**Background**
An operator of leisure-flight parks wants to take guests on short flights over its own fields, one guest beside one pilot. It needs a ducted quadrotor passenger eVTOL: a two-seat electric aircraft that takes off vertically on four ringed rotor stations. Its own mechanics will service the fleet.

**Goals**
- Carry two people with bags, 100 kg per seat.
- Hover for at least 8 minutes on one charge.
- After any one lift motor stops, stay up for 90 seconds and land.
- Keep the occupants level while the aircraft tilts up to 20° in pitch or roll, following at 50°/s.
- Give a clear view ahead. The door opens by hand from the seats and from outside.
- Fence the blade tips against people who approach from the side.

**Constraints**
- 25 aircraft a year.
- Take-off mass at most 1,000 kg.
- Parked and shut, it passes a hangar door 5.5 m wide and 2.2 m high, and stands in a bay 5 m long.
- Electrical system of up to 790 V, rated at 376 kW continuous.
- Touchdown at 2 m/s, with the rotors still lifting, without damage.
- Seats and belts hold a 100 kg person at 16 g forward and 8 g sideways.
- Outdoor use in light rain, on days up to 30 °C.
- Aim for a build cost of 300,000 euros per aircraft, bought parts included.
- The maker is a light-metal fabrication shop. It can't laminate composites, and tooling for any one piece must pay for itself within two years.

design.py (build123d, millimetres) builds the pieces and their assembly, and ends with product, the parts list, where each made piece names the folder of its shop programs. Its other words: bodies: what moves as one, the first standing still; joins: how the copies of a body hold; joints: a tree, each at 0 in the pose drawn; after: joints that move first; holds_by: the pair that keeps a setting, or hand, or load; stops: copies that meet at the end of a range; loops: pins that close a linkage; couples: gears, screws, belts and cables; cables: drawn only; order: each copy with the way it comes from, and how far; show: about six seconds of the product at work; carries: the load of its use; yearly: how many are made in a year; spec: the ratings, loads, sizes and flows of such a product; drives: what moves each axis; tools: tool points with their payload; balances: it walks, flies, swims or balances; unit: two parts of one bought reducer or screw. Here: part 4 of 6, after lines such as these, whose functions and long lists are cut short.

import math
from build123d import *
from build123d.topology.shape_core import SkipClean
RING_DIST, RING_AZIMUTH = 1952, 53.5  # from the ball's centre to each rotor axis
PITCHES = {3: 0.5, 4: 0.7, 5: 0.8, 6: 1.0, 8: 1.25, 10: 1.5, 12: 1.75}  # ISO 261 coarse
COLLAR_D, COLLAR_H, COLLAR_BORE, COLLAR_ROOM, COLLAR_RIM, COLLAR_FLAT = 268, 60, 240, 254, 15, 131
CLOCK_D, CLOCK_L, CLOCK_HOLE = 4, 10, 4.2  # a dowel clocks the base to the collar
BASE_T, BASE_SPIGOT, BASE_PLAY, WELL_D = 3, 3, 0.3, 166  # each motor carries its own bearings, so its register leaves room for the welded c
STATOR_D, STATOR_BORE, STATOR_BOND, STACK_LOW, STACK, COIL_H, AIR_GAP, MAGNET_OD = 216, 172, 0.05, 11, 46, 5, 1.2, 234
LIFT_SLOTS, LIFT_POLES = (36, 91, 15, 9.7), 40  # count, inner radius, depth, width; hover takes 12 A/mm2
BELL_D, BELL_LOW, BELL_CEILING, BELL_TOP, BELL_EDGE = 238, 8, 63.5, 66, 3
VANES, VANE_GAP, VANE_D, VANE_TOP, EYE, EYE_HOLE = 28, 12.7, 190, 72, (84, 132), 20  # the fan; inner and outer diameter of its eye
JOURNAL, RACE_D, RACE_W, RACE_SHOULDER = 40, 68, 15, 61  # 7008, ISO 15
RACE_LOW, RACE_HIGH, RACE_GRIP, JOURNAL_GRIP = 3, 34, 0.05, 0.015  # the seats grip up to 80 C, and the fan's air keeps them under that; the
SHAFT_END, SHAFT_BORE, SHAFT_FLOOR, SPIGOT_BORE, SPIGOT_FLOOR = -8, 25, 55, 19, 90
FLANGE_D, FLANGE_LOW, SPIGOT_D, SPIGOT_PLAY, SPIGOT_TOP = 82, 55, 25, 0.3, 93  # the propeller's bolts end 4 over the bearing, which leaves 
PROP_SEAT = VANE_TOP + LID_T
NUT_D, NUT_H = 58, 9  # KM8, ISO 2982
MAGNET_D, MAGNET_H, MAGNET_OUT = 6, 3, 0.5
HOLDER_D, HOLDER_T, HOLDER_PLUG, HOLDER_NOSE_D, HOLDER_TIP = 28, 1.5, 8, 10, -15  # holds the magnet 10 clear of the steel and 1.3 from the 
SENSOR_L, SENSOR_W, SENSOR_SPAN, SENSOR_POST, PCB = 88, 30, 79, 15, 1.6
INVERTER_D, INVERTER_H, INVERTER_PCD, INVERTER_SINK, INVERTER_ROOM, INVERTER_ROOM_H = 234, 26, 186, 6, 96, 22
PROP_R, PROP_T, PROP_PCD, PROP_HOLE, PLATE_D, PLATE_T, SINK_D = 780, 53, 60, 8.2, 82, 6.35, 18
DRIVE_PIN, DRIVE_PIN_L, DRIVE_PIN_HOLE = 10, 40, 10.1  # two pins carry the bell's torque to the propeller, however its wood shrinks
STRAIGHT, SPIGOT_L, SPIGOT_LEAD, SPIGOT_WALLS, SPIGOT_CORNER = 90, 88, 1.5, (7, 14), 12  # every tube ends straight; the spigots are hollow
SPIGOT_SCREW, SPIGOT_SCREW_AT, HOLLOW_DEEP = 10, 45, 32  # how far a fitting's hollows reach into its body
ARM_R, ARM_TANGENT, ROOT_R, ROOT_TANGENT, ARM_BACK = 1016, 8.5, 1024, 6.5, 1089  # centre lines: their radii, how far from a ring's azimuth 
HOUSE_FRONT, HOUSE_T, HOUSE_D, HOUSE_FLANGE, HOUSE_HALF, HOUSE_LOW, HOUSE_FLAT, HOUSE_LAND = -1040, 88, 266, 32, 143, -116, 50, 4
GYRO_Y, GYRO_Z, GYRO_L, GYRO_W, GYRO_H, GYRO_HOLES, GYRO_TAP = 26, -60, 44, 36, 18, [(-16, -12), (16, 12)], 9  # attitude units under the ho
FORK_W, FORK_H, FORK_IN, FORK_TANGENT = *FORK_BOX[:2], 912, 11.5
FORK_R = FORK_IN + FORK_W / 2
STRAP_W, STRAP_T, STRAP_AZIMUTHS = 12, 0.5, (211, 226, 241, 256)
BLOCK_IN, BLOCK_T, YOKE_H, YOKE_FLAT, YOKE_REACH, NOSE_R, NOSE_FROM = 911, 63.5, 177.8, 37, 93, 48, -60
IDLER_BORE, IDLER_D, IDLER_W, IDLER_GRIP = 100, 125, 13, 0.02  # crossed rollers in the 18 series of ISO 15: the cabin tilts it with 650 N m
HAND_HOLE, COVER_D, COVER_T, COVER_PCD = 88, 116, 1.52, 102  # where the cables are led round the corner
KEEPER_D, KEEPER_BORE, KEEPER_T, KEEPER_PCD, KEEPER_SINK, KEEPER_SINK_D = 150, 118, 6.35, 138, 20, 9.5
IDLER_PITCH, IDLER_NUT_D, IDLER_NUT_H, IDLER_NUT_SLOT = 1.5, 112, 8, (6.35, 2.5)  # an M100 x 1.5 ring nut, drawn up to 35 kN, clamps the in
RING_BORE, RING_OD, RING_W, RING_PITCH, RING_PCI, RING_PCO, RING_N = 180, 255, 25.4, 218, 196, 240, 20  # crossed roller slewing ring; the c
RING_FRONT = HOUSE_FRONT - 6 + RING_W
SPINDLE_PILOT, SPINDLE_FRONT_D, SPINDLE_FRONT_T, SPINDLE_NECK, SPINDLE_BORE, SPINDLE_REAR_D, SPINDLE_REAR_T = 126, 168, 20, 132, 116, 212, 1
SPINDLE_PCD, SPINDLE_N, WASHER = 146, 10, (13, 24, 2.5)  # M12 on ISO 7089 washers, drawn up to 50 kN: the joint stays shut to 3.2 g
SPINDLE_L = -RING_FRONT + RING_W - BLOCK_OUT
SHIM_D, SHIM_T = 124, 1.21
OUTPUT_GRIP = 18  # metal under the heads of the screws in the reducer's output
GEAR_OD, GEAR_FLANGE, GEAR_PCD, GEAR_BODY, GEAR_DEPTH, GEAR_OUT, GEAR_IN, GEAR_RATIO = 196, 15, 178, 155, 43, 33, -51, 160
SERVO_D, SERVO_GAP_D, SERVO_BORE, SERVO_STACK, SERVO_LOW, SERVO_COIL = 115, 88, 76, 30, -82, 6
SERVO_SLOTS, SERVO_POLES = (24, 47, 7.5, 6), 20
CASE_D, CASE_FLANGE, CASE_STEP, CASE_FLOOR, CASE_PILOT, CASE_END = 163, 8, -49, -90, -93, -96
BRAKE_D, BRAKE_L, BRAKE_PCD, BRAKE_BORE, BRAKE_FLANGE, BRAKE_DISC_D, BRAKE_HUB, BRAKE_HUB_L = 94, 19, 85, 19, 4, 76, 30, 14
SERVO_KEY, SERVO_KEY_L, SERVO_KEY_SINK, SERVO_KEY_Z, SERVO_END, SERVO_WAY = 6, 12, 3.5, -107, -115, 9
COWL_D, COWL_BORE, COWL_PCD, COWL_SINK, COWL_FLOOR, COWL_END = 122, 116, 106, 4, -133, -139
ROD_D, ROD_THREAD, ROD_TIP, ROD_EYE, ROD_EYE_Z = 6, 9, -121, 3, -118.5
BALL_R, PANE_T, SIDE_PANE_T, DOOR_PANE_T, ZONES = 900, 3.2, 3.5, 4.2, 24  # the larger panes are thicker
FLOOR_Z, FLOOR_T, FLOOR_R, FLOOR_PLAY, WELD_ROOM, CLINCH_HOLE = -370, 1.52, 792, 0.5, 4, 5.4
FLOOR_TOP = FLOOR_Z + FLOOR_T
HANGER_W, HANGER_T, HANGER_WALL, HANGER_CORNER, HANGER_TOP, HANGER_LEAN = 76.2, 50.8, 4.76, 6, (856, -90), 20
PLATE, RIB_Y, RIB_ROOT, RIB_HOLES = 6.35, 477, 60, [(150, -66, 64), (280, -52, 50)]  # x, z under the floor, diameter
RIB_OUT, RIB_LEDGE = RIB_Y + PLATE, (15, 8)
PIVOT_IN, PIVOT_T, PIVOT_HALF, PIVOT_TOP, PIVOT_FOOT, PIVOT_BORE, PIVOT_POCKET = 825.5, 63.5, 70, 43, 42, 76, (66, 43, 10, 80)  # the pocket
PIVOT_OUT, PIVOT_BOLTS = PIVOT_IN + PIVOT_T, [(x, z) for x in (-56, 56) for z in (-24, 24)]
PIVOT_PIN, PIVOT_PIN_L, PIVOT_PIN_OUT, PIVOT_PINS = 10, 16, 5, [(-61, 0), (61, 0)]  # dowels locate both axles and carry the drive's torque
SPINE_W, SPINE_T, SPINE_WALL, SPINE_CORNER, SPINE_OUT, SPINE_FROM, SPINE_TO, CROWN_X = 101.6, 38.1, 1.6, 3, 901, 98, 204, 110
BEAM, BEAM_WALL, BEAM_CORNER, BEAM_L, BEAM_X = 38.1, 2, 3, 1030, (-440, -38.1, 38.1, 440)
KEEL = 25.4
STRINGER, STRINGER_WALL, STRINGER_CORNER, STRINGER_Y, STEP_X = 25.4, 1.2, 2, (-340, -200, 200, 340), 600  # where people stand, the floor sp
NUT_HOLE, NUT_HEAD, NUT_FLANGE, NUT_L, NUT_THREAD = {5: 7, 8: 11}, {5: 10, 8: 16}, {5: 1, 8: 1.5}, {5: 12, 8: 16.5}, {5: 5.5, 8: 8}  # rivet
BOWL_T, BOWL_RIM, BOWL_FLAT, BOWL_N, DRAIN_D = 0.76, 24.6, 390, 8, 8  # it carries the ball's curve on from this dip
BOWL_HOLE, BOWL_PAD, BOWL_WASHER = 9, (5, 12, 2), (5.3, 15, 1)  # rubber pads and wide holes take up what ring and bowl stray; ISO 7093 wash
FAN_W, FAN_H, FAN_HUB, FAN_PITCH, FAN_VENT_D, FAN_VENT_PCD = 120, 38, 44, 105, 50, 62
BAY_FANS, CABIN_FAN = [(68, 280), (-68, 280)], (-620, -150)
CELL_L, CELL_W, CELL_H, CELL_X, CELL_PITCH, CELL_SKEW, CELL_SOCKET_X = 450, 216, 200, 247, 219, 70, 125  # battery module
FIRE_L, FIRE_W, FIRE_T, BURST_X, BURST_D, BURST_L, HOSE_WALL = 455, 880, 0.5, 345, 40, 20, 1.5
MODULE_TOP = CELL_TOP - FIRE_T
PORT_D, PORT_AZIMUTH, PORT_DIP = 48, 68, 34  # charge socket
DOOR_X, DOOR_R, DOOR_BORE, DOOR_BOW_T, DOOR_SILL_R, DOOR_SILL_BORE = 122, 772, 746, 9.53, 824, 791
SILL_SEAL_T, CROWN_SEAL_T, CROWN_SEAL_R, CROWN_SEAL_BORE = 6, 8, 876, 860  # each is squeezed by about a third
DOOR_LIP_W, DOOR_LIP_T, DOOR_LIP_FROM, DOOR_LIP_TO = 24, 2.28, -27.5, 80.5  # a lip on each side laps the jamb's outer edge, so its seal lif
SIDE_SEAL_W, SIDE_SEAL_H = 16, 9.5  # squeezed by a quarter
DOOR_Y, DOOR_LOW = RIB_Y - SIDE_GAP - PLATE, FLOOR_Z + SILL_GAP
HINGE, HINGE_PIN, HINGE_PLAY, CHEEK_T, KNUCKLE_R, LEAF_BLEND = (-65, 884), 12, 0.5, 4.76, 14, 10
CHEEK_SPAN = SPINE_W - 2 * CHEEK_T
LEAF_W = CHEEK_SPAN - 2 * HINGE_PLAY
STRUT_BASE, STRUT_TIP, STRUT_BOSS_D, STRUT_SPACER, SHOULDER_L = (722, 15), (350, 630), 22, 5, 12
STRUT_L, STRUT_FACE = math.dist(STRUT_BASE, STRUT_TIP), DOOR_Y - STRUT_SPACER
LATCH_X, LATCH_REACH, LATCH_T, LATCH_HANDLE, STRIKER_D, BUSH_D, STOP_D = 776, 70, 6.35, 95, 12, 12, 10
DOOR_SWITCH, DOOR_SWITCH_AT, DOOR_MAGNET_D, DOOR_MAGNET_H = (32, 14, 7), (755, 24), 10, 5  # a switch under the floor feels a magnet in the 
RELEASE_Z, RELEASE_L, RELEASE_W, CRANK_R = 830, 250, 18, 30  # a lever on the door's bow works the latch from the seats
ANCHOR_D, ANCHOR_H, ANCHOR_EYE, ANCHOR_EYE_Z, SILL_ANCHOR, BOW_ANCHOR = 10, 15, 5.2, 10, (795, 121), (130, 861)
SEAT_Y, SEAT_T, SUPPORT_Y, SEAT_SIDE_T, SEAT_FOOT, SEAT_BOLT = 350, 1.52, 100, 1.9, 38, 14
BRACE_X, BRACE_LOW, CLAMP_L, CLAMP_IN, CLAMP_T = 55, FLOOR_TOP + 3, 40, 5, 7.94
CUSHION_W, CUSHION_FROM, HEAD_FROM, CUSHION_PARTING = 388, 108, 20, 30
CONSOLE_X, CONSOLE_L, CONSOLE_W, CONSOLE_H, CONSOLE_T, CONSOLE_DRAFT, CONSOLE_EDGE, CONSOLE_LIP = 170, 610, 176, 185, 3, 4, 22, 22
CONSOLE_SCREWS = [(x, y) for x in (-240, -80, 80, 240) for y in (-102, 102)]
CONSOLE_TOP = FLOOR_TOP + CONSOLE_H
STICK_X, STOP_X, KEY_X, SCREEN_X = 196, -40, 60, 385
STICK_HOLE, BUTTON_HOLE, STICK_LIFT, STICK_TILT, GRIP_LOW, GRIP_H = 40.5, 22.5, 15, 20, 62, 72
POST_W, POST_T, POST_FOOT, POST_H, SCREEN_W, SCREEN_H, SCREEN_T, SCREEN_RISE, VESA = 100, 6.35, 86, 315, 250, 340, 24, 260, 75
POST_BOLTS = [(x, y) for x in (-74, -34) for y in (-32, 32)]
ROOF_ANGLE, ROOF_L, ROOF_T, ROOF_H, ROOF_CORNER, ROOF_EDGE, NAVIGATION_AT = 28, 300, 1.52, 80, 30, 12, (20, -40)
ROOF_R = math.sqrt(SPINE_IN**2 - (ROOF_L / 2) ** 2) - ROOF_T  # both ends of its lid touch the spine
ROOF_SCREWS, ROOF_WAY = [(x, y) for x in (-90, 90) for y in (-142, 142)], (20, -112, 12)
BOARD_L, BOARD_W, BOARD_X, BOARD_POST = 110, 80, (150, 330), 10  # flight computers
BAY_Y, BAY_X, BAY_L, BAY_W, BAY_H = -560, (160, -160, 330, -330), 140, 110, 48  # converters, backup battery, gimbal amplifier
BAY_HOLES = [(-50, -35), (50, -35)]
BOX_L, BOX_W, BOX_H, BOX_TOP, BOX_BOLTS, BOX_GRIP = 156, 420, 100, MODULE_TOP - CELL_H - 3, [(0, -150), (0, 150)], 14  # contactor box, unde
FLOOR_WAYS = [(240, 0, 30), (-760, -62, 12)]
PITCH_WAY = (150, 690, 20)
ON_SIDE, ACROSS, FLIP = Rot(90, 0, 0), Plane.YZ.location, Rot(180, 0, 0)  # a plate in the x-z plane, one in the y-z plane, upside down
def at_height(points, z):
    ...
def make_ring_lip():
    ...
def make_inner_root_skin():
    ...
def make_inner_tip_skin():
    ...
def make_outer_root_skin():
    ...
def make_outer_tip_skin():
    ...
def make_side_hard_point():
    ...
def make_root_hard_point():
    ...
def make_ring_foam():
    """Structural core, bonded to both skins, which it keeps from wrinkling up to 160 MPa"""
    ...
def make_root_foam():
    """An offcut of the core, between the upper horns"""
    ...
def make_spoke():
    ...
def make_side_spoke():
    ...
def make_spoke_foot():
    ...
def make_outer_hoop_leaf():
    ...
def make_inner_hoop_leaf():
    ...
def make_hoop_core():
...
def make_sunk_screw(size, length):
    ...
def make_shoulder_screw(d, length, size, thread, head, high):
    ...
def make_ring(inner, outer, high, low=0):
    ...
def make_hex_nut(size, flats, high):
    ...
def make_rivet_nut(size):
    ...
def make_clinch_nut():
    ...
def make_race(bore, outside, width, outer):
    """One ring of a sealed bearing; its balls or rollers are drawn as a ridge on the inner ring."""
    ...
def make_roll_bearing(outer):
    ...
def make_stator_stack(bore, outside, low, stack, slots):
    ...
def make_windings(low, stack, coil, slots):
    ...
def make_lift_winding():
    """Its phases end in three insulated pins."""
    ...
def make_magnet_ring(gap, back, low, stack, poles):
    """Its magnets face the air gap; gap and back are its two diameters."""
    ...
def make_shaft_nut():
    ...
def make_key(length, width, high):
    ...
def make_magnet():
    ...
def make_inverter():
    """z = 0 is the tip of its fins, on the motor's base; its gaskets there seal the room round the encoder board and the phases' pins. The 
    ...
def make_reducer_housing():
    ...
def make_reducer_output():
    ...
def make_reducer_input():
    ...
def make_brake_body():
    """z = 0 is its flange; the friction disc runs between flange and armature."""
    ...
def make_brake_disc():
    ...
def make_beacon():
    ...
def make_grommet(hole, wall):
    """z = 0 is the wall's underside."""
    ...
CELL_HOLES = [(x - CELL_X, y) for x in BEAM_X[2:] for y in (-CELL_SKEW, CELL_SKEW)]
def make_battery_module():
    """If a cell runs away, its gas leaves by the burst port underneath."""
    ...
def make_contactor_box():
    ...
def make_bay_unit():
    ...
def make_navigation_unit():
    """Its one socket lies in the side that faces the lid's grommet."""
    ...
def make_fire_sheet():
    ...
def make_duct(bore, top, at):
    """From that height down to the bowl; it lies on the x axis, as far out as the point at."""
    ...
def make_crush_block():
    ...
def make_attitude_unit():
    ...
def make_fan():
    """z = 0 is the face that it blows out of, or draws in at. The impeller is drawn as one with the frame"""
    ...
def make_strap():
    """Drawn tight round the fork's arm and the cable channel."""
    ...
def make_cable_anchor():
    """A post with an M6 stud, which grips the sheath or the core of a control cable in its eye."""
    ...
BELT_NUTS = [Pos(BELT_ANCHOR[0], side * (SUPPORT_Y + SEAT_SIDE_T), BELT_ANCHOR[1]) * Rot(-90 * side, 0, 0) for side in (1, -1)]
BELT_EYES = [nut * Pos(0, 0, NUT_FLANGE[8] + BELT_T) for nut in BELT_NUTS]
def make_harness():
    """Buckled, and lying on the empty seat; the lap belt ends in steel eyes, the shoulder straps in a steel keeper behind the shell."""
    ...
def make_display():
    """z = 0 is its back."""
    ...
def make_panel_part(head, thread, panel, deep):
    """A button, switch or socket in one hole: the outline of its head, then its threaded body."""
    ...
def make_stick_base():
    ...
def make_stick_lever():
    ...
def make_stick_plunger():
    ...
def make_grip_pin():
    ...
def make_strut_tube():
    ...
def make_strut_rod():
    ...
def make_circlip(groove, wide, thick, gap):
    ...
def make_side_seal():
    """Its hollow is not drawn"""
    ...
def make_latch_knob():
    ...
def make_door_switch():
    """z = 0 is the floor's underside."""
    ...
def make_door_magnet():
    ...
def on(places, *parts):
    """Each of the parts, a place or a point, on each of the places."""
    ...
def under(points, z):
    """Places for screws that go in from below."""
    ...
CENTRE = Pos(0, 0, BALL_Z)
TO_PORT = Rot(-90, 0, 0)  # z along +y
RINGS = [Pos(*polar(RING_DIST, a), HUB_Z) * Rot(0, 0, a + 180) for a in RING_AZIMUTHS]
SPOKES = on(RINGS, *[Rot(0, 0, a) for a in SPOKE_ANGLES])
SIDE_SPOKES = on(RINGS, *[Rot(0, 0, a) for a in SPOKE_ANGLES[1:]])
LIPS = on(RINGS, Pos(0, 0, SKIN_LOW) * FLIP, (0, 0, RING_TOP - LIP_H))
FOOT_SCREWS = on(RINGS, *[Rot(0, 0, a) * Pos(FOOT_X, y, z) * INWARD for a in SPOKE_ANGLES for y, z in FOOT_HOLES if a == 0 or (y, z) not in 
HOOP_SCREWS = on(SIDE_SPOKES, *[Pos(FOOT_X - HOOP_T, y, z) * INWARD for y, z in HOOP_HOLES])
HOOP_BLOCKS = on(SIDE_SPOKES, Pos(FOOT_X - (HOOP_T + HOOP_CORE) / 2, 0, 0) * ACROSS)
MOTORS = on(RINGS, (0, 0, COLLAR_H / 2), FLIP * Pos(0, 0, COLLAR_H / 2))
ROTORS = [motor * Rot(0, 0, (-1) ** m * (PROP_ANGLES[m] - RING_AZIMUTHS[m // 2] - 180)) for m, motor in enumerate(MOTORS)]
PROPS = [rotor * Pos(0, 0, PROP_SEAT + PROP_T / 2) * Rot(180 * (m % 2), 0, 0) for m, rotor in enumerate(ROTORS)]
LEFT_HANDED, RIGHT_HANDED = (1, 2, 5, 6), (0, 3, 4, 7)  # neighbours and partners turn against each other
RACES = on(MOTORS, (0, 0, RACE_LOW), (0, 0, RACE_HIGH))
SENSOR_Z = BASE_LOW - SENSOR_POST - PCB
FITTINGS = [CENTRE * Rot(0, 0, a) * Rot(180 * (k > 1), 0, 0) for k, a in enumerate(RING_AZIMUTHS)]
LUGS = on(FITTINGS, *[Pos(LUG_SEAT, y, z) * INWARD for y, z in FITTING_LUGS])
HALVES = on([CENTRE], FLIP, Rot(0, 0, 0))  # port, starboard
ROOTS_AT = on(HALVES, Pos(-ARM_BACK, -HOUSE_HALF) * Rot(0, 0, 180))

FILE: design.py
ARMS_AT = on(HALVES, Rot(0, 0, 180 + RING_AZIMUTH + ARM_TANGENT) * Pos(ARM_R, -STRAIGHT))
FORK_ARMS_AT = on(HALVES, Rot(0, 0, 180 + FORK_TANGENT) * Pos(FORK_R, -STRAIGHT))
SPIGOT_SCREWS = on(ROOTS_AT, *tube_screws(*ROOT_TUBE)) + on(ARMS_AT, *tube_screws(*ARM_TUBE)) + on(FORK_ARMS_AT, *tube_screws(*FORK_TUBE))
HOUSING, ROLL_RING, YOKE = on([CENTRE], *[Pos(x, 0, 0) * ACROSS for x in (HOUSE_FRONT, RING_FRONT - RING_W, -BLOCK_IN)])
GYROS = on([HOUSING], *GYRO_PLACES)
DRIVE_END, IDLER, TRUNNION_AT = on([CENTRE], *[Pos(0, y, 0) * ON_SIDE for y in (BLOCK_IN, -BLOCK_IN, -PIVOT_OUT)])

# gimbal drives: roll, pitch
DRIVES = on([CENTRE], Pos(HOUSE_FRONT - HOUSE_WEB - GEAR_FLANGE, 0, 0) * ACROSS, Plane((0, PIVOT_IN - MOUNT_TOP, 0), (-1, 0, 0), (0, 1, 0)).location)
BRAKES = on(DRIVES, Pos(0, 0, CASE_END) * FLIP)
COWL_POST = 5

# cabin
SIDES = on([CENTRE], Rot(0, 0, 0), Rot(0, 0, 180))
PIVOTS = on(SIDES, Pos(0, PIVOT_IN, 0) * ON_SIDE)
FLOOR, ON_FLOOR = CENTRE * Pos(0, 0, FLOOR_Z), CENTRE * Pos(0, 0, FLOOR_TOP)
CELLS = [CENTRE * Pos(side * CELL_X, y, MODULE_TOP) * Rot(0, 0, 90 - 90 * side) for side, y in CELL_PLACES]
BOX_AT = CENTRE * Pos(0, 0, BOX_TOP)
DUCTS = [CENTRE * Rot(0, 0, math.degrees(math.atan2(y, x))) for x, y in BURST_PORTS + [CABIN_FAN]]
INNER_CELLS, OUTER_CELLS = (1, 2, 5, 6), (0, 3, 4, 7)
BAY = on([FLOOR], *[(x, BAY_Y) for x in BAY_X])  # gimbal amplifier, converter, backup battery, converter
BOARDS = [FLOOR * Pos(x, 0, BOARD_POST) * Rot(0, 0, 180 * k) for k, x in enumerate(BOARD_X)]
SEATS = on([CENTRE], (0, SEAT_Y), (0, -SEAT_Y))
FOOT_BLOCKS = [CENTRE * Pos(x, y, SEAT_FLOOR + SEAT_SIDE_T) * Rot(0, 0, 180 * (y < math.copysign(SEAT_Y, y))) for x, y in SEAT_BOLTS]
CONSOLE, DESK = ON_FLOOR * Pos(CONSOLE_X, 0), CENTRE * Pos(0, 0, CONSOLE_TOP)
STICK, POST = DESK * Pos(STICK_X, 0), DESK * Pos(SCREEN_X, 0)
BUTTONS = on([DESK], (STOP_X, 0), (KEY_X, 0))
PANEL_NUT = 5
ROOF = CENTRE * Rot(0, -ROOF_ANGLE, 0) * Pos(0, 0, ROOF_R)
SOCKET = CENTRE * PORT_PLACE * Pos(0, 0, -0.35)
BOWL_NUTS = on([CENTRE], *BOWL_SCREWS)
FANS = on([CENTRE], *at_height(BAY_FANS, BOWL_FLOOR)) + [FLOOR * Pos(*CABIN_FAN) * FLIP]
PIN_AT = CENTRE * Pos(HINGE[0], PIN_GRIP / 2 - 0.1, HINGE[1]) * TO_PORT
LATCH = CENTRE * Pos(LATCH_X, 0, DOOR_LOW + PLATE)
RELEASE = CENTRE * Pos(DOOR_X + DOOR_BOW_T, 0, RELEASE_Z) * ACROSS
LEVERS = [LATCH, RELEASE]
ANCHORS = on([LATCH], Pos(*LATCH_CRANK, LATCH_T) * Rot(0, 0, 90), Pos(SILL_ANCHOR[0] - LATCH_X, SILL_ANCHOR[1]) * Rot(0, 0, 90))
ANCHORS += on([RELEASE], (BOW_ANCHOR[0], BOW_ANCHOR[1] - RELEASE_Z), (*RELEASE_CRANK, LATCH_T))
STRUT_Y, STRUT_RISE = STRUT_FACE - SHOULDER_L / 2, math.degrees(math.atan2(STRUT_TIP[1] - STRUT_BASE[1], STRUT_TIP[0] - STRUT_BASE[0]))
STRUTS = [CENTRE * Pos(STRUT_BASE[0], side * STRUT_Y, STRUT_BASE[1]) * ON_SIDE * Rot(0, 0, STRUT_RISE) for side in (1, -1)]


def both_sides(y, thickness):
    """Two plates in the x-z plane whose inner faces lie at +y and -y."""
    return on([CENTRE], Pos(0, y + thickness, 0) * ON_SIDE, Pos(0, -y, 0) * ON_SIDE)


def facing_in(eye, y):
    return on([CENTRE], Pos(eye[0], y, eye[1]) * ON_SIDE, Pos(eye[0], -y, eye[1]) * TO_PORT)


def placed(piece, places):
    return [place * piece for place in places]


if __name__ == "__main__":
    assembly = Compound(children=[
        HOUSING * make_roll_housing(),  # Roll housing-1
        *placed(make_arm_root(), ROOTS_AT),  # Arm root
        *placed(make_side_arm(), ARMS_AT),  # Side arm
        *placed(make_sunk_screw(SPIGOT_SCREW, 20), SPIGOT_SCREWS),  # Spigot screw
        *placed(make_front_ring_fitting(), FITTINGS[::3]),  # Front ring fitting
        *placed(make_rear_ring_fitting(), FITTINGS[1:3]),  # Rear ring fitting
        *placed(make_cap_screw(12, 50), LUGS),  # Lug bolt
        *placed(make_attitude_unit(), GYROS),  # Attitude unit
        *placed(make_cap_screw(4, 25), on(GYROS, *at_height(GYRO_HOLES, GYRO_H))),  # Attitude screw
        *placed(make_ring_lip(), LIPS),  # Ring lip
        *placed(make_inner_root_skin(), RINGS),  # Inner root skin
        *placed(make_inner_tip_skin(), RINGS),  # Inner tip skin
        *placed(make_outer_root_skin(), RINGS),  # Outer root skin
        *placed(make_outer_tip_skin(), RINGS),  # Outer tip skin
        *placed(make_root_hard_point(), RINGS),  # Root hard point
        *placed(make_side_hard_point(), SIDE_SPOKES),  # Side hard point
        *placed(make_ring_foam(), on(RINGS, Rot(0, 0, 0))),  # Ring foam
        *placed(make_root_foam(), RINGS),  # Root foam
        *placed(make_hub_collar(), RINGS),  # Hub collar
        *placed(make_spoke(), on(RINGS, (COLLAR_FLAT, 0))),  # Spoke
        *placed(make_side_spoke(), on(SIDE_SPOKES, (COLLAR_FLAT, 0))),  # Side spoke
        *placed(make_spoke_foot(), SPOKES),  # Spoke foot
        *placed(make_outer_hoop_leaf(), RINGS),  # Outer hoop leaf
        *placed(make_hoop_core(), RINGS),  # Hoop core
        *placed(make_hoop_block(), HOOP_BLOCKS),  # Hoop block
        *placed(make_inner_hoop_leaf(), RINGS),  # Inner hoop leaf
        *placed(make_cap_screw(8, 25), FOOT_SCREWS),  # Foot screw
        *placed(make_cap_screw(8, 40), HOOP_SCREWS),  # Hoop screw
        *placed(make_led_strip(), RINGS),  # Light strip
        RINGS[0] * make_light_lens(),  # Red lens-1
        *placed(make_light_lens(), RINGS[1:3]),  # White lens
        RINGS[3] * make_light_lens(),  # Green lens-1
        *placed(make_motor_base(), MOTORS),  # Motor base
        *placed(make_dowel(CLOCK_D, CLOCK_L), on(MOTORS, (*CLOCK_AT, BASE_T - CLOCK_L))),  # Clock pin
        *placed(make_stator_stack(STATOR_BORE, STATOR_D, STACK_LOW, STACK, LIFT_SLOTS), MOTORS),  # Lift stator
        *placed(make_lift_winding(), MOTORS),  # Lift winding
        *placed(make_magnet_ring(STATOR_D + 2 * AIR_GAP, MAGNET_OD, STACK_LOW, STACK, LIFT_POLES), ROTORS),  # Lift rotor
        *placed(make_motor_bell(), ROTORS),  # Motor bell
        *placed(make_fan_lid(), on(ROTORS, (0, 0, VANE_TOP))),  # Fan lid
        *placed(make_motor_shaft(), ROTORS),  # Motor shaft
        *placed(make_dowel(DRIVE_PIN, DRIVE_PIN_L), on(ROTORS, *at_height(DRIVE_PINS, FLANGE_LOW))),  # Drive pin
        *placed(make_race(JOURNAL, RACE_D, RACE_W, True), RACES),  # Motor bearing outer ring
        *placed(make_race(JOURNAL, RACE_D, RACE_W, False), RACES),  # Motor bearing inner ring
        *placed(make_shaft_nut(), on(ROTORS, (0, 0, RACE_LOW - NUT_H))),  # Shaft nut
        *placed(make_magnet_holder(), ROTORS),  # Magnet holder
        *placed(make_magnet(), on(ROTORS, (0, 0, HOLDER_TIP - MAGNET_OUT)) + on(DRIVES, (0, 0, ROD_TIP - MAGNET_H))),  # Encoder magnet
        *placed(make_encoder_board(), on(MOTORS, (0, 0, SENSOR_Z)) + on(DRIVES, (0, 0, COWL_FLOOR + COWL_POST))),  # Encoder board
        *placed(make_ring(3.2, 6, SENSOR_POST), on(MOTORS, *at_height(SENSOR_HOLES, SENSOR_Z + PCB))),  # Long spacer
        *placed(make_cap_screw(3, 25), on(MOTORS, *under(SENSOR_HOLES, SENSOR_Z))),  # Encoder screw
        *placed(make_inverter(), on(MOTORS, (0, 0, BASE_LOW))),  # Inverter
        *placed(make_cap_screw(4, 25), on(MOTORS, *under(INVERTER_HOLES, BASE_LOW - INVERTER_H + INVERTER_SINK))),  # Inverter screw
        *placed(make_button_screw(6, 12), on(MOTORS, *at_height(MOUNT_HOLES, BASE_T))),  # Motor screw
        *placed(make_left_propeller(), [PROPS[m] for m in LEFT_HANDED]),  # Left propeller
        *placed(make_right_propeller(), [PROPS[m] for m in RIGHT_HANDED]),  # Right propeller
        *placed(make_crush_plate(), on(ROTORS, (0, 0, PROP_SEAT + PROP_T))),  # Crush plate
        *placed(make_sunk_screw(8, 80), on(ROTORS, *at_height(PROP_HOLES, PROP_SEAT + PROP_T + PLATE_T))),  # Propeller bolt
        ROLL_RING * make_roll_bearing(True),  # Roll bearing outer ring-1
        ROLL_RING * make_roll_bearing(False),  # Roll bearing inner ring-1
        *placed(make_cap_screw(8, 40), on([ROLL_RING], *at_height(RING_OUTER_HOLES, RING_W), *at_height(RING_INNER_HOLES, SPINDLE_NECK_Z[0]))),  # Roll bearing screw
        ROLL_RING * make_roll_spindle(),  # Roll spindle-1
        ROLL_RING * make_spindle_shim(),  # Spindle shim-1
        YOKE * make_fork_yoke(),  # Fork yoke-1
        *placed(make_ring(*WASHER), on([YOKE], *at_height(SPINDLE_HOLES, -YOKE_SINK))),  # Yoke washer
        *placed(make_cap_screw(12, 70), on([YOKE], *at_height(SPINDLE_HOLES, WASHER[2] - YOKE_SINK))),  # Yoke bolt
        *placed(make_fork_arm(), FORK_ARMS_AT),  # Fork arm
        CENTRE * Pos(0, 0, -FORK_H / 2) * make_cable_channel(),  # Cable channel-1
        *placed(make_strap(), on([CENTRE], *[Rot(0, 0, a) for a in STRAP_AZIMUTHS])),  # Channel strap
        DRIVE_END * make_drive_fork_end(),  # Drive fork end-1
        IDLER * FLIP * make_idler_fork_end(),  # Idler fork end-1
        IDLER * make_race(IDLER_BORE, IDLER_D, IDLER_W, True),  # Idler bearing outer ring-1
        IDLER * make_race(IDLER_BORE, IDLER_D, IDLER_W, False),  # Idler bearing inner ring-1
        IDLER * FLIP * make_bearing_keeper(),  # Bearing keeper-1
        *placed(make_cap_screw(5, 50), on([IDLER * FLIP], *under(KEEPER_HOLES, KEEPER_SINK - BLOCK_T))),  # Keeper screw
        IDLER * FLIP * Pos(0, 0, -BLOCK_T - COVER_T) * make_idler_cover(),  # Idler cover-1
        *placed(make_button_screw(5, 6), on([IDLER * FLIP], *under(COVER_HOLES, -BLOCK_T - COVER_T))),  # Cover screw
        TRUNNION_AT * make_idler_trunnion(),  # Idler trunnion-1
        TRUNNION_AT * Pos(0, 0, IDLER_NUT_Z) * make_idler_nut(),  # Idler nut-1
        DRIVES[1] * make_pitch_mount(),  # Pitch mount-1
        *placed(make_dowel(PIVOT_PIN, PIVOT_PIN_L), on([DRIVES[1] * Pos(0, 0, MOUNT_TOP) * FLIP, TRUNNION_AT], *at_height(PIVOT_PINS, -PIVOT_PIN_OUT))),  # Pivot pin
        DRIVES[1] * Pos(0, 0, GEAR_OUT) * make_pitch_stub(),  # Pitch stub-1
        DRIVE_END * CROSS_SCREW * make_cap_screw(10, 30),  # Stub bolt-1
        PIVOTS[1] * make_pivot_cover(),  # Pivot cover-1
        *placed(make_cap_screw(10, 75), on(PIVOTS[:1], *under(PIVOT_BOLTS, -PIVOT_T)) + on(PIVOTS[1:], *at_height(PIVOT_BOLTS, COVER_T))),  # Pivot bolt
        *placed(make_reducer_housing(), DRIVES),  # Reducer housing
        *placed(make_reducer_output(), DRIVES),  # Reducer output
        *placed(make_reducer_input(), DRIVES),  # Reducer input
        *placed(make_cap_screw(8, 30), on(DRIVES, *at_height(OUTPUT_HOLES, GEAR_OUT + OUTPUT_GRIP))),  # Output screw
        *placed(make_cap_screw(8, 35), on(DRIVES, *under(GEAR_HOLES, -CASE_FLANGE))),  # Reducer screw
        *placed(make_drive_case(), DRIVES),  # Drive case
        *placed(make_stator_stack(SERVO_GAP_D + 2, SERVO_D, SERVO_LOW, SERVO_STACK, SERVO_SLOTS), DRIVES),  # Gimbal stator
        *placed(make_windings(SERVO_LOW, SERVO_STACK, SERVO_COIL, SERVO_SLOTS), DRIVES),  # Gimbal winding
        *placed(make_magnet_ring(SERVO_BORE, SERVO_GAP_D, DRUM_LIP - SERVO_STACK - 2, SERVO_STACK + 2, SERVO_POLES), DRIVES),  # Gimbal rotor
        *placed(make_drive_shaft(), DRIVES),  # Drive shaft
        *placed(make_cap_screw(4, 16), on(DRIVES, *under(INPUT_HOLES, GEAR_IN - INPUT_GRIP))),  # Input screw
        *placed(make_key(SERVO_KEY_L, SERVO_KEY, SERVO_KEY), on(DRIVES, Pos(BRAKE_BORE / 2 - SERVO_KEY_SINK, 0, SERVO_KEY_Z) * ACROSS)),  # Brake key
        *placed(make_brake_body(), BRAKES),  # Brake body
        *placed(make_brake_disc(), BRAKES),  # Brake disc
        *placed(make_cap_screw(4, 25), on(DRIVES, *under(BRAKE_HOLES, CASE_END - BRAKE_L))),  # Brake screw
        *placed(make_encoder_rod(), DRIVES),  # Encoder rod
        *placed(make_brake_cowl(), DRIVES),  # Brake cowl
        *placed(make_grommet(COWL_HOLE, COWL_WALL), on(DRIVES, COWL_SIDE * Pos(0, 0, -COWL_WALL))),  # Cowl grommet
        *placed(make_ring(3.2, 6, COWL_POST), on(DRIVES, *at_height(SENSOR_HOLES, COWL_FLOOR))),  # Short spacer
        *placed(make_cap_screw(3, 12), on(DRIVES, *at_height(SENSOR_HOLES, COWL_FLOOR + COWL_POST + PCB))),  # Cowl board screw
        *placed(make_cap_screw(4, 45), on(DRIVES, *under(COWL_HOLES, COWL_END + COWL_SINK))),  # Cowl screw
        DRIVES[0] * Pos(0, 0, COWL_END) * FLIP * make_beacon(),  # Tail beacon-1
        FLOOR * make_cross_beam(),  # Cross beam-1
        *placed(make_hanger(), on(SIDES, (0, *HANGER_TOP))),  # Hanger
        *placed(make_pivot_block(), PIVOTS),  # Pivot block
        *placed(make_floor_rib(), on(SIDES, *[Pos(0, y, FLOOR_Z) * ON_SIDE for y in (RIB_OUT, -RIB_Y)])),  # Floor rib
        BOX_AT * Rot(0, 0, 90) * make_box_strap(),  # Box strap-1
        CENTRE * ON_SIDE * make_spine(),  # Spine-1
        CENTRE * Pos(0, SPINE_W / 2, 0) * ON_SIDE * make_spine_foot(),  # Spine foot-1
        *placed(make_hinge_cheek(), both_sides(CHEEK_SPAN / 2, CHEEK_T)),  # Hinge cheek
        CENTRE * make_hinge_well(),  # Hinge well-1
        CENTRE * Pos(CROWN_X, 0, 0) * ACROSS * make_crown_bow(),  # Crown bow-1
        *placed(make_door_jamb(), both_sides(RIB_Y, PLATE)),  # Door jamb
        *placed(make_strut_boss(), facing_in(STRUT_BASE, RIB_Y)),  # Strut boss
        CENTRE * make_floor_ring(),  # Floor ring-1
        *placed(make_seat_beam(), on([FLOOR], *[(x, 0) for x in BEAM_X[::2]])),  # Seat beam
        *placed(make_floor_beam(), on([FLOOR], *[(x, 0) for x in BEAM_X[1::2]])),  # Floor beam
        *placed(make_beam_sleeve(), on([FLOOR], *CELL_BOLTS)),  # Beam sleeve
        FLOOR * make_keel_bar(),  # Keel bar-1
        *placed(make_floor_stringer(), on([FLOOR], *[(BEAM_X[2] + BEAM / 2, y, -STRINGER / 2) for y in STRINGER_Y])),  # Floor stringer
        *placed(make_step_bar(), on([FLOOR * Pos(STEP_X, 0, -STRINGER / 2)], *[Rot(0, 0, 90 * side) * Pos(KEEL / 2, 0) for side in (1, -1)])),  # Step bar
        FLOOR * make_front_floor(),  # Front floor-1
        FLOOR * make_rear_floor(),  # Rear floor-1
        FLOOR * Pos(*FLOOR_WAYS[0][:2]) * make_grommet(FLOOR_WAYS[0][2], FLOOR_T),  # Console grommet-1
        FLOOR * Pos(*FLOOR_WAYS[1][:2]) * make_grommet(FLOOR_WAYS[1][2], FLOOR_T),  # Rear grommet-1
        FLOOR * Pos(*PITCH_WAY[:2]) * make_grommet(PITCH_WAY[2], FLOOR_T),  # Drive grommet-1
        *placed(make_rivet_nut(8), on([FLOOR], *SEAT_BOLTS)),  # Seat nut
        *placed(make_rivet_nut(5), BOWL_NUTS),  # Bowl nut
        *placed(make_clinch_nut(), on([FLOOR], *under(CONSOLE_HOLES, 0)) + on([ROOF], *at_height(ROOF_SCREWS, ROOF_T))),  # Clinch nut
        *placed(make_ring(3, 4.2, BOARD_POST), on([FLOOR], *BOARD_POSTS)),  # Board standoff
        *placed(make_flight_computer(), BOARDS),  # Flight computer
        *placed(make_cap_screw(3, 8), on([FLOOR], *at_height(BOARD_POSTS, BOARD_POST + PCB))),  # Board screw
        *placed(make_battery_module(), CELLS),  # Battery module
        *placed(make_fire_sheet(), on(SIDES, (0, 0, MODULE_TOP))),  # Fire sheet
        *placed(make_duct(BURST_D, MODULE_TOP - CELL_H, BURST_PORTS[1]), [DUCTS[k] for k in INNER_CELLS]),  # Burst duct
        *placed(make_duct(BURST_D, MODULE_TOP - CELL_H, BURST_PORTS[0]), [DUCTS[k] for k in OUTER_CELLS]),  # Short burst duct
        *placed(make_crush_block(), SIDES),  # Crush block
        BOX_AT * make_contactor_box(),  # Contactor box-1
        *placed(make_cap_screw(6, 20), on([BOX_AT], *under(BOX_BOLTS, -BOX_GRIP))),  # Box screw
        *placed(make_cap_screw(8, 55), on([ON_FLOOR], *CELL_BOLTS)),  # Module bolt
        BAY[0] * make_bay_unit(),  # Gimbal amplifier-1
        *placed(make_bay_unit(), BAY[1::2]),  # Converter
        BAY[2] * make_bay_unit(),  # Backup battery-1
        ROOF * Pos(*NAVIGATION_AT) * make_navigation_unit(),  # Navigation unit-1
        *placed(make_button_screw(5, 10), on([ON_FLOOR], *BAY_SCREWS) + on([ROOF], *at_height(ROOF_HOLES, ROOF_T))),  # Unit screw
        ROOF * make_overhead_lid(),  # Overhead lid-1
        ROOF * FLIP * make_overhead_box(),  # Overhead box-1
        *placed(make_button_screw(4, 8), on([ROOF], *under(ROOF_SCREWS, -CONSOLE_T))),  # Overhead screw
        ROOF * Pos(*ROOF_WAY[:2]) * make_grommet(ROOF_WAY[2], ROOF_T),  # Lid grommet-1
        CENTRE * make_bowl(),  # Bowl-1

        *placed(make_ring(*BOWL_PAD), on(BOWL_NUTS, (0, 0, NUT_FLANGE[5]))),  # Bowl pad
        *placed(make_ring(*BOWL_WASHER), on(BOWL_NUTS, (0, 0, BALL_R - SILL_SLOPE))),  # Bowl washer
        *placed(make_button_screw(5, 16), on(BOWL_NUTS, (0, 0, BALL_R + BOWL_WASHER[2] - SILL_SLOPE))),  # Bowl screw
        *placed(make_fan(), FANS[:2]),  # Fan
        FANS[2] * make_fan(),  # Cabin fan-1
        DUCTS[-1] * make_duct(FAN_W - 2 * HOSE_WALL, FLOOR_Z - FAN_H, CABIN_FAN),  # Cabin duct-1
        *placed(make_button_screw(4, 10), on(FANS[:2], *under(FAN_SCREWS, -BOWL_T)) + on(FANS[2:], *under(FAN_SCREWS, -FLOOR_T))),  # Fan screw
        SOCKET * make_panel_part([(32, 0), (32, 7, 2), (0, 7)], PORT_D, BOWL_T, 34),  # Charge socket-1
        SOCKET * Pos(0, 0, -1 - PANEL_NUT) * make_hex_nut(PORT_D, 55, PANEL_NUT),  # Socket nut-1
        *placed(make_seat_shell(), on(SEATS, BUCKET)),  # Seat shell
        *placed(make_left_seat_side(), on(SEATS, (0, SUPPORT_Y))),  # Left seat side
        *placed(make_right_seat_side(), on(SEATS, (0, -SUPPORT_Y))),  # Right seat side
        *placed(make_seat_brace(), on(SEATS, Pos(BRACE_X, 0, 0) * ACROSS)),  # Seat brace
        *placed(make_seat_cushion(), on(SEATS, along_seat(0) * Pos(CUSHION_FROM, 0))),  # Seat cushion
        *placed(make_back_cushion(), on(SEATS, along_seat(1) * Pos(CUSHION_FROM, 0))),  # Back cushion
        *placed(make_head_cushion(), on(SEATS, along_seat(2) * Pos(HEAD_FROM, 0))),  # Head cushion
        *placed(make_rivet_nut(8), on(SEATS, *BELT_NUTS)),  # Belt nut
        *placed(make_harness(), SEATS),  # Harness
        *placed(make_cap_screw(8, 20), on(SEATS, *BELT_EYES)),  # Belt bolt
        *placed(make_foot_block(), FOOT_BLOCKS),  # Foot block
        *placed(make_cap_screw(8, 30), on(FOOT_BLOCKS, (0, 0, CLAMP_T))),  # Seat bolt
        CONSOLE * make_console(),  # Console-1
        *placed(make_cap_screw(4, 8), on([CONSOLE], *at_height(CONSOLE_SCREWS, CONSOLE_T))),  # Console screw
        POST * make_display_post(),  # Display post-1
        POST * Pos(0, 0, -CONSOLE_T - PLATE) * make_post_backing(),  # Post backing-1
        *placed(make_cap_screw(5, 16), on([POST], *at_height(POST_BOLTS, POST_T))),  # Post screw
        POST * Pos(-POST_T, 0, SCREEN_RISE) * ACROSS * make_display(),  # Display-1
        *placed(make_cap_screw(4, 12), on([POST * ACROSS], *SCREEN_HOLES)),  # Display screw
        BUTTONS[0] * make_panel_part([(26, 0), (26, 34), (24, 34), (24, 4), (15, 4), (15, 14), (20, 14), (20, 22), (14, 29), (0, 31)], 22, CONSOLE_T, 45),  # Emergency stop-1
        BUTTONS[1] * make_panel_part([(15, 0), (15, 10, 2), (9, 10), (9, 22, 1), (0, 22)], 22, CONSOLE_T, 45),  # Key switch-1
        *placed(make_hex_nut(22, 27, PANEL_NUT), on(BUTTONS, (0, 0, -CONSOLE_T - PANEL_NUT))),  # Button nut
        STICK * make_stick_base(),  # Stick base-1
        STICK * make_stick_lever(),  # Stick lever-1
        STICK * make_stick_plunger(),  # Stick plunger-1
        STICK * Pos(0, 0, GRIP_LOW) * make_stick_grip(),  # Stick grip-1
        STICK * Pos(0, (GRIP_D - GRIP_PIN_L) / 2, GRIP_LOW) * GRIP_PIN_AT * make_grip_pin(),  # Grip pin-1
        STICK * Pos(0, 0, -CONSOLE_T - PANEL_NUT) * make_hex_nut(40, 46, PANEL_NUT),  # Stick nut-1
        *placed(make_side_pane(), SIDES),  # Side pane
        CENTRE * make_port_rear_pane(),  # Port rear pane-1
        CENTRE * make_starboard_rear_pane(),  # Starboard rear pane-1
        CENTRE * make_door_pane(),  # Door pane-1
        CENTRE * make_door_bead(),  # Door bead-1
        *placed(make_door_side(), both_sides(DOOR_Y, PLATE)),  # Door side
        *placed(make_door_lip(), both_sides(DOOR_Y + PLATE / 2, DOOR_LIP_W)),  # Door lip
        *placed(make_side_seal(), both_sides(DOOR_Y + PLATE / 2 + DOOR_LIP_W - SIDE_SEAL_W, SIDE_SEAL_W)),  # Side seal
        CENTRE * Pos(DOOR_X, 0, 0) * ACROSS * make_door_bow(),  # Door bow-1
        CENTRE * Pos(DOOR_X - CROWN_SEAL_T, 0, 0) * ACROSS * make_crown_seal(),  # Crown seal-1
        CENTRE * Pos(0, 0, DOOR_LOW) * make_door_sill(),  # Door sill-1
        CENTRE * Pos(0, 0, DOOR_LOW - SILL_SEAL_T) * make_sill_seal(),  # Sill seal-1
        CENTRE * Pos(0, LEAF_W / 2, 0) * ON_SIDE * make_hinge_leaf(),  # Hinge leaf-1
        PIN_AT * make_hinge_pin(),  # Hinge pin-1
        PIN_AT * Pos(0, 0, -PIN_GRIP - CLIP_SLOT) * make_circlip(CLIP_GROOVE, 1.8, CLIP_T, 3.3),  # Hinge circlip-1
        *placed(make_strut_rod(), STRUTS),  # Gas spring rod
        *placed(make_strut_tube(), on(STRUTS, (STRUT_L, 0))),  # Gas spring tube
        *placed(make_shoulder_screw(8, SHOULDER_L, 6, 11, 13, 5.5), facing_in(STRUT_BASE, STRUT_FACE) + facing_in(STRUT_TIP, STRUT_FACE)),  # Strut screw
        *placed(make_ring(6.4, 12, STRUT_SPACER), facing_in(STRUT_TIP, DOOR_Y)),  # Strut spacer
        LATCH * make_door_latch(),  # Door latch-1
        RELEASE * make_release_lever(),  # Release lever-1
        *placed(make_latch_bush(), LEVERS),  # Latch bush
        *placed(make_ring(12.4, 18, BUSH_L - LATCH_T), on(LEVERS, (0, 0, LATCH_T))),  # Latch spring washer
        *placed(make_cap_screw(6, 16), on(LEVERS, (0, 0, BUSH_L + BUSH_FLANGE))),  # Latch screw
        *placed(make_latch_knob(), [LATCH * Pos(0, LATCH_HANDLE, LATCH_T), RELEASE * Pos(0, -RELEASE_L) * FLIP]),  # Latch knob
        *placed(make_cable_anchor(), ANCHORS),  # Cable anchor
        CENTRE * Pos(STOP_AT.X, STOP_AT.Y, DOOR_LOW + PLATE) * make_cap_screw(6, 6),  # Latch stop-1
        ON_FLOOR * Pos(STRIKER_X, 0) * make_shoulder_screw(STRIKER_D, 20, 10, 16, 18, 8),  # Striker-1
        FLOOR * Pos(*DOOR_SWITCH_AT) * make_door_switch(),  # Door switch-1
        CENTRE * Pos(*DOOR_SWITCH_AT, DOOR_LOW) * make_door_magnet(),  # Door magnet-1
    ])


# ================================================================ pieces
CARBON, SILVER, ANODISED, BRONZE, RED, CLOTH = "#15181c paint", "#8f8889 paint", "#1b1d21 anodised", "#7a4a38 clear", "#d8323a paint", "#b4b8bf plastic"
BILLET, ALLOY, EXTRUSION, SHEET, STEEL = "aluminium 6061-T6", "aluminium 7075-T6", "aluminium 6063-T6", "aluminium 5052-H32", "alloy steel 42CrMo4"
MADE = {
    (BILLET, CARBON): ["Roll housing", "Arm root", "Side arm", "Front ring fitting", "Rear ring fitting", "Hub collar", "Spoke", "Side spoke", "Spoke foot", "Inner root skin", "Outer root skin",
                       "Fork yoke", "Fork arm", "Drive fork end", "Idler fork end", "Idler cover", "Cross beam", "Hanger", "Pivot block", "Pivot cover", "Floor rib", "Spine", "Spine foot", "Hinge cheek",
                       "Floor ring", "Seat beam", "Floor beam", "Keel bar", "Floor stringer", "Step bar", "Front floor", "Rear floor"],
    (ALLOY, CARBON): ["Outer hoop leaf", "Inner hoop leaf"],
    (BILLET, SILVER): ["Crown bow", "Door jamb", "Strut boss", "Door side", "Door lip", "Door bow", "Door sill", "Hinge leaf"],
    (BILLET, RED): ["Crush plate"],
    (EXTRUSION, CARBON): ["Ring lip", "Cable channel"],
    (SHEET, CARBON): ["Inner tip skin", "Outer tip skin", "Bowl", "Seat brace", "Overhead lid", "Box strap", "Hinge well", "Seat shell", "Left seat side", "Right seat side", "Display post"],
    (BILLET, ANODISED): ["Root hard point", "Side hard point", "Hoop block", "Motor base", "Motor bell", "Fan lid", "Magnet holder", "Pitch mount", "Drive case", "Brake cowl", "Encoder rod", "Door latch",
                         "Release lever", "Bearing keeper", "Beam sleeve", "Post backing", "Foot block"],
    (ALLOY, ANODISED): ["Idler trunnion", "Drive shaft", "Roll spindle", "Pitch stub"],
    (STEEL, "blackened steel"): ["Motor shaft", "Idler nut"],
    ("stainless steel 304", "stainless steel"): ["Spindle shim"],
    ("stainless steel 303", "stainless steel"): ["Hinge pin", "Latch bush"],
    ("ash", RED): ["Left propeller", "Right propeller"],
    ("acrylic", BRONZE): ["Side pane", "Port rear pane", "Starboard rear pane", "Door pane"],
    ("foam", CLOTH): ["Seat cushion", "Back cushion", "Head cushion"],
    ("foam", "#8f8889 rubber"): ["Sill seal", "Crown seal"],
    ("ABS", "#202328 plastic"): ["Console", "Overhead box"],
    ("acetal (POM)", "#f06a28 plastic"): ["Stick grip"],
    ("FR4", "green plastic"): ["Encoder board", "Flight computer"],
}
STANDARD = {
    "Lug bolt": "ISO4762 M12x50", "Foot screw": "ISO4762 M8x25", "Encoder screw": "ISO4762 M3x25", "Inverter screw": "ISO4762 M4x25", "Motor screw": "ISO7380 M6x12", "Propeller bolt": "ISO10642 M8x80",
    "Roll bearing screw": "ISO4762 M8x40", "Yoke bolt": "ISO4762 M12x70", "Stub bolt": "ISO4762 M10x30", "Pivot bolt": "ISO4762 M10x75", "Output screw": "ISO4762 M8x30", "Reducer screw": "ISO4762 M8x35",
    "Input screw": "ISO4762 M4x16", "Brake screw": "ISO4762 M4x25", "Cowl board screw": "ISO4762 M3x12", "Cowl screw": "ISO4762 M4x45", "Board screw": "ISO4762 M3x8", "Module bolt": "ISO4762 M8x55",
    "Unit screw": "ISO7380 M5x10", "Bowl screw": "ISO7380 M5x16", "Seat bolt": "ISO4762 M8x30", "Console screw": "ISO4762 M4x8", "Post screw": "ISO4762 M5x16",
    "Display screw": "ISO4762 M4x12", "Latch screw": "ISO4762 M6x16", "Clinch nut": "CLINCH M4", "Board standoff": "STANDOFF M3x10", "Latch stop": "ISO4762 M6x6", "Keeper screw": "ISO4762 M5x50",
    "Clock pin": "ISO2338 4x10", "Drive pin": "ISO2338 10x40", "Pivot pin": "ISO2338 10x16", "Yoke washer": "ISO7089 M12", "Cover screw": "ISO7380 M5x6", "Fan screw": "ISO7380 M4x10",
    "Attitude screw": "ISO4762 M4x25", "Belt bolt": "ISO4762 M8x20", "Spigot screw": "ISO10642 M10x20", "Box screw": "ISO4762 M6x20", "Overhead screw": "ISO7380 M4x8",
    "Hoop screw": "ISO4762 M8x40",
}


def thread(male, d, z0, z1, holes=((0, 0),), pitch=None):
    return [{"male": male, "d": d, "pitch": pitch or PITCHES[d], "from": [x, y, z0], "to": [x, y, z1]} for x, y in holes]


def bought(name, material, finish, grams, threads=None, **more):
    return {"bought": name, "material": material, "finish": finish, "grams": grams, **({"threads": threads} if threads else {}), **more}


LIFT_MOTOR = "frameless outrunner motor 216 x 46, open varnished winding, class 220, thermistors, plug-in phases, 500 to 790 V, 150 N m rated with forced air, 240 N m peak, 2800 rpm from 500 V on, 70 kW"
GIMBAL_MOTOR = "frameless servo motor 115 x 30 with Hall sensors, 28 V, 0.15 N m/A, 4.7 N m rated, 9 N m peak, 1600 rpm"
REDUCER = "strain wave reducer, hollow unit 45, high torque, 160 to 1, 523 N m rated, 1147 N m peak"
MOTOR_BEARING, IDLER_BEARING = "sealed angular contact ball bearing 7008, 40 x 68 x 15", "sealed crossed roller bearing 100 x 125 x 13, static 52 kN"
ROLL_BEARING, BRAKE = "bolted crossed roller bearing 180 x 255 x 25.4, static 315 kN", "slim spring-applied flange brake 94 x 19, 12 N m holding, 24 V 25 W"
JOYSTICK = "four-axis spring-centred Hall stick, two channels, 5 V"  # its springs and sensors are not drawn
# The two bear the door from 13 degrees up, with 32 N m to spare at most, so 130 N on a cord draws it down. It sinks the last 13 by itself, with 2.3 J, on their dampers.
GAS_SPRING = "gas spring with eyes 10/22, stroke 580, length 1284, 130 N, damped both ways to 0.15 m/s"
CASE_FINISH = "#2a2d33 paint"
BOUGHT = {
    **{f"{name} grommet": bought(f"flame-proof silicone wiring grommet for a hole of {hole} in a wall of {wall:.1f}", "silicone", "black rubber", grams)
       for name, hole, wall, grams in (("Console", 30, FLOOR_T, 1.5), ("Rear", 12, FLOOR_T, 0.6), ("Lid", ROOF_WAY[2], ROOF_T, 0.6), ("Drive", 20, FLOOR_T, 1), ("Cowl", COWL_HOLE, COWL_WALL, 0.5))},
    "Door bead": bought(f"soft clear TPU glazing channel 10 deep for a pane of {DOOR_PANE_T}, cut to length", "TPU", BRONZE, 275),
    "Fan": bought("axial fan 120 x 38 with guard and M4 inserts, IP68, 28 V 30 W, 400 m3/h", "PA6", "black plastic", 300, thread(False, 4, 0, 10, FAN_SCREWS)),
    "Cabin fan": bought("all-metal axial fan 120 x 38 with guard, M4 threads, 28 V 30 W, 400 m3/h", "aluminium", "black paint", 420, thread(False, 4, 0, 10, FAN_SCREWS)),
    "Cabin duct": bought("fireproof silicone and glass cloth duct, bore 117, cut to length", "silicone", "#b0402a rubber", 150),
    **{name: bought("fireproof silicone and glass cloth duct, bore 40, cut to length", "silicone", "#b0402a rubber", grams) for name, grams in (("Burst duct", 47), ("Short burst duct", 36))},
    "Fire sheet": bought("phlogopite mica sheet 0.5 for 1000 C, cut to size and punched", "mica", "#a89f8c plastic", 420),
    "Crush block": bought("PMI foam block 125 x 540, 32 kg/m3, crushes at 0.4 MPa, cut to size", "foam", "#d8c890 plastic", 430),
    "Hoop core": bought("structural PMI foam core strip 88.9 x 11, 200 kg/m3, bent warm and cut to length", "foam", CARBON, 545),
    "Side seal": bought("self-adhesive hollow D-seal 16 x 9.5, EPDM sponge, 40 N/m at a quarter of its height, cut to length", "foam", "#8f8889 rubber", 55),
    "Grip pin": bought("slotted spring pin ISO 8752 3 x 24, heavy duty, 6.32 kN", "spring steel", "oiled spring steel", 0.796, flexible=True),
    "Harness": bought("four-point harness, 44 webbing, rotary buckle, eyes for M8", "fabric", CLOTH, 700),
    "Channel strap": bought("coated stainless cable tie 12 x 0.5", "stainless steel 304", CARBON, 25, flexible=True),
    "Attitude unit": bought("sealed attitude unit with gyros and accelerometers, 28 V 1 W, CAN", "aluminium", CASE_FINISH, 55),
    "Cable anchor": bought("control cable clamp post with M6 stud", "stainless steel 304", "stainless steel", 8, thread(True, 6, 0, -6)),
    "Encoder magnet": bought("diametrically magnetised NdFeB encoder magnet 6 x 3", "steel", "nickel", 0.64),
    "Bowl pad": bought("self-adhesive EPDM washer 5 x 12 x 2", "rubber", "black rubber", 0.2),
    "Bowl washer": bought("large washer ISO 7093 M5, 5.3 x 15 x 1", "zinc steel", "zinc steel", 1.2),
    "Ring foam": bought("structural PMI foam core strip 43.6 x 231, 32 kg/m3, bent warm and cut to length", "foam", "#d8c890 plastic", 1690),
    "Root foam": bought("structural PMI foam core strip 43.6 x 51.5, 32 kg/m3, bent warm and cut to length", "foam", "#d8c890 plastic", 8.6),
    "Light strip": bought("flexible LED light profile 2950 x 78 x 14, hollow, 28 V 24 W", "TPU", "white plastic", 900),
    "Lift stator": bought(LIFT_MOTOR, "electrical steel M270-35A", "steel", 2730),
    "Lift winding": bought(LIFT_MOTOR, "copper", "copper", 1890),
    "Lift rotor": bought(LIFT_MOTOR, "steel", "nickel", 2070),
    "Motor bearing outer ring": bought(MOTOR_BEARING, "bearing steel 100Cr6", "steel", 105),
    "Motor bearing inner ring": bought(MOTOR_BEARING, "bearing steel 100Cr6", "steel", 85),
    "Shaft nut": bought("self-locking bearing nut KM8, M40 x 1.5", "steel", "blackened steel", 85, thread(False, JOURNAL, 0, NUT_H, pitch=1.5)),
    "Long spacer": bought("aluminium round spacer M3 x 15, plain, outside 6", "aluminium", "aluminium", 0.82),
    "Short spacer": bought("aluminium round spacer M3 x 5, plain, outside 6", "aluminium", "aluminium", 0.27),
    "Inverter": bought("sealed, finned SiC motor inverter, 500 to 790 V, 220 A peak, two isolated CAN ports, 28 V light output", "aluminium", CASE_FINISH, 1650),
    "Roll bearing outer ring": bought(ROLL_BEARING, "bearing steel 100Cr6", "steel", 2290),
    "Roll bearing inner ring": bought(ROLL_BEARING, "bearing steel 100Cr6", "steel", 2250, thread(False, 8, RING_W, 0, RING_INNER_HOLES)),
    "Idler bearing outer ring": bought(IDLER_BEARING, "bearing steel 100Cr6", "steel", 220),
    "Idler bearing inner ring": bought(IDLER_BEARING, "bearing steel 100Cr6", "steel", 180),
    "Reducer housing": bought(REDUCER, "steel", "blackened steel", 5900),
    "Reducer output": bought(REDUCER, "steel", "steel", 2300, thread(False, 8, GEAR_OUT, GEAR_OUT - 15, OUTPUT_HOLES)),
    "Reducer input": bought(REDUCER, "steel", "steel", 630, thread(False, 4, GEAR_IN, GEAR_IN + 7, INPUT_HOLES)),
    "Gimbal stator": bought(GIMBAL_MOTOR, "electrical steel M270-35A", "steel", 660),
    "Gimbal winding": bought(GIMBAL_MOTOR, "copper", "copper", 410),
    "Gimbal rotor": bought(GIMBAL_MOTOR, "steel", "nickel", 340),
    "Brake key": bought("parallel key DIN 6885 A 6 x 6 x 12", "steel C45", "steel", 3),
    "Brake body": bought(BRAKE, "steel", "zinc steel", 800),
    "Brake disc": bought(BRAKE, "steel", "steel", 165),
    "Tail beacon": bought("self-adhesive red LED beacon 96 x 11, 28 V 5 W", "PC", "#e0404a plastic", 80),
    **{f"{name} nut": bought("blind rivet nut M8, flat head, sheet 0.5-3, steel", "zinc steel", "zinc steel", 6.73, thread(False, 8, NUT_THREAD[8] - NUT_L[8], -NUT_L[8])) for name in ("Seat", "Belt")},
    "Bowl nut": bought("blind rivet nut M5, flat head, sheet 0.5-3, steel", "zinc steel", "zinc steel", 1.96, thread(False, 5, NUT_THREAD[5] - NUT_L[5], -NUT_L[5])),
    "Battery module": bought("lithium-ion module 6.1 kWh, 500 to 790 V, 47 kW, 75 kW for 2 minutes, in a fireproof case with burst port, with its contactors, thermistors and protection board",
                             "aluminium", CASE_FINISH, 33100, thread(False, 8, 0, -20, CELL_HOLES)),
    "Contactor box": bought("distribution box 790 V, 8 separate channels with 150 A latching contactors and fuses, two charge contactors with pilot and plug lock, pre-charge, insulation monitor, "
                            "two 28 V halves with three fused diode inputs, two-channel stop logic, two CAN hubs", "aluminium", CASE_FINISH, 5600),
    "Gimbal amplifier": bought("two-axis servo amplifier 28 V, 2 x 60 A, safe torque off, brake outputs, Hall and RS-422 inputs, CAN", "aluminium", CASE_FINISH, 700, thread(False, 5, 0, -12.5, BAY_HOLES)),
    "Converter": bought("isolated DC converter 790 V to 28 V, 1200 W", "aluminium", CASE_FINISH, 950, thread(False, 5, 0, -12.5, BAY_HOLES)),
    "Backup battery": bought("LiFePO4 backup battery 25.6 V 4 Ah, with protection board, thermistor, master relay and fused outlets", "aluminium", CASE_FINISH, 1100, thread(False, 5, 0, -12.5, BAY_HOLES)),
    "Navigation unit": bought("satellite, air data and inertial navigation unit, 28 V 6 W, CAN", "aluminium", CASE_FINISH, 480, thread(False, 5, 0, -12.5, BAY_HOLES)),
    "Charge socket": bought("capped, finger-proof DC charge socket 800 V 60 A with pilot contact and plug lock, M48 x 1.5", "PA6", "black plastic", 170, thread(True, PORT_D, 0, -34, pitch=1.5)),
    "Socket nut": bought("panel nut M48 x 1.5", "PA6", "black plastic", 5, thread(False, PORT_D, 0, PANEL_NUT, pitch=1.5)),
    "Display": bought("15 inch touch display, 28 V 18 W, VESA 75", "aluminium", "#0c0e12 plastic", 1500, thread(False, 4, 0, -10, [(y, z - SCREEN_RISE) for y, z in SCREEN_HOLES])),
    "Emergency stop": bought("emergency stop button 22 mm with guard collar, 2 NC, 28 V 6 A", "PA6", "red plastic", 70, thread(True, 22, 0, -20, pitch=1.5)),
    "Key switch": bought("key switch 22 mm, 4 NO, 28 V 6 A", "PA6", "black plastic", 60, thread(True, 22, 0, -20, pitch=1.5)),
    "Button nut": bought("panel nut M22 x 1.5", "PA6", "black plastic", 2, thread(False, 22, 0, PANEL_NUT, pitch=1.5)),
    "Stick base": bought(JOYSTICK, "aluminium", "black plastic", 190, thread(True, 40, 0, -20, pitch=1.5)),
    "Stick lever": bought(JOYSTICK, "aluminium", "black plastic", 80),
    "Stick plunger": bought(JOYSTICK, "stainless steel 304", "stainless steel", 45),
    "Stick nut": bought("panel nut M40 x 1.5", "PA6", "black plastic", 4, thread(False, 40, 0, PANEL_NUT, pitch=1.5)),
    "Hinge circlip": bought("shaft circlip DIN 471 12 x 1, groove 11.5 x 1.1", "spring steel", "blackened spring steel", 0.5, flexible=True),
    "Gas spring tube": bought(GAS_SPRING, "mild steel S235", "black paint", 490),
    "Gas spring rod": bought(GAS_SPRING, "steel C35", "blackened steel", 421),
    "Strut spacer": bought("aluminium round spacer M6 x 5, plain, outside 12", "aluminium", "aluminium", 1.1),
    "Strut screw": bought("shoulder screw ISO 7379 8 x 12, M6", "steel", "blackened steel", 11.9, thread(True, 6, 0, -11)),
    "Striker": bought("shoulder screw ISO 7379 12 x 20, M10", "steel", "blackened steel", 40, thread(True, 10, 0, -16)),
    "Latch spring washer": bought("wave spring washer 12 x 18 x 0.2, for 12 mm shaft, 25 N", "spring steel", "steel", 0.2, flexible=True),
    "Latch knob": bought("ball knob DIN 319 25 mm with M6 stud", "bakelite", "black plastic", 13, thread(True, 6, 0, 0.3 - LATCH_T)),
    "Door switch": bought("sealed magnetic switch 32 x 14 x 7, self-adhesive, closes within 10 mm of its magnet", "PA6", "black plastic", 6),
    "Door magnet": bought("NdFeB disc magnet 10 x 5", "steel", "nickel", 2.9),
}
PIECES = {name: {"folder": name.lower().replace(" ", "_"), "material": material, "finish": finish} for (material, finish), names in MADE.items() for name in names}
PIECES |= {f"{colour} lens": {"folder": "light_lens", "material": "PC", "finish": f"{tint} plastic"} for colour, tint in (("Red", "#ff1414"), ("White", "#ffffff"), ("Green", "#14f014"))}
PIECES |= {name: {"bought": size} for name, size in STANDARD.items()} | BOUGHT
PIECES["Motor shaft"]["threads"] = thread(True, JOURNAL, SHAFT_END, SHAFT_RELIEF[0], pitch=1.5) + thread(False, 8, BELL_CEILING, FLANGE_LOW, PROP_HOLES)
PIECES["Idler trunnion"]["threads"] = thread(True, IDLER_BORE, TRUNNION_L, TRUNNION_RELIEF[1], pitch=IDLER_PITCH)
PIECES["Idler nut"]["threads"] = thread(False, IDLER_BORE, 0, IDLER_NUT_H, pitch=IDLER_PITCH)
PIECES["Encoder rod"]["threads"] = thread(True, ROD_D, GEAR_OUT + ROD_THREAD, GEAR_OUT + ROD_RELIEF)
PIECES["Roll spindle"]["threads"] = thread(False, ROD_D, SHIM_T, OUTPUT_GRIP) + thread(False, 12, SPINDLE_L, SPINDLE_L - SPINDLE_FRONT_T, SPINDLE_HOLES)
PIECES["Pitch stub"]["threads"] = thread(False, ROD_D, 0, ROD_TAP)


# ================================================================ bodies and joins
def nth(name, k=0, each=1):
    """The copies of a piece that belong to the k-th unit."""
    return [f"{name}-{k * each + n + 1}" for n in range(each)]


def of(k, *names):
    """Those of several pieces; (name, n) has n copies in each unit."""
    return [copy for name in names for copy in (nth(name, k) if isinstance(name, str) else nth(name[0], k, name[1]))]
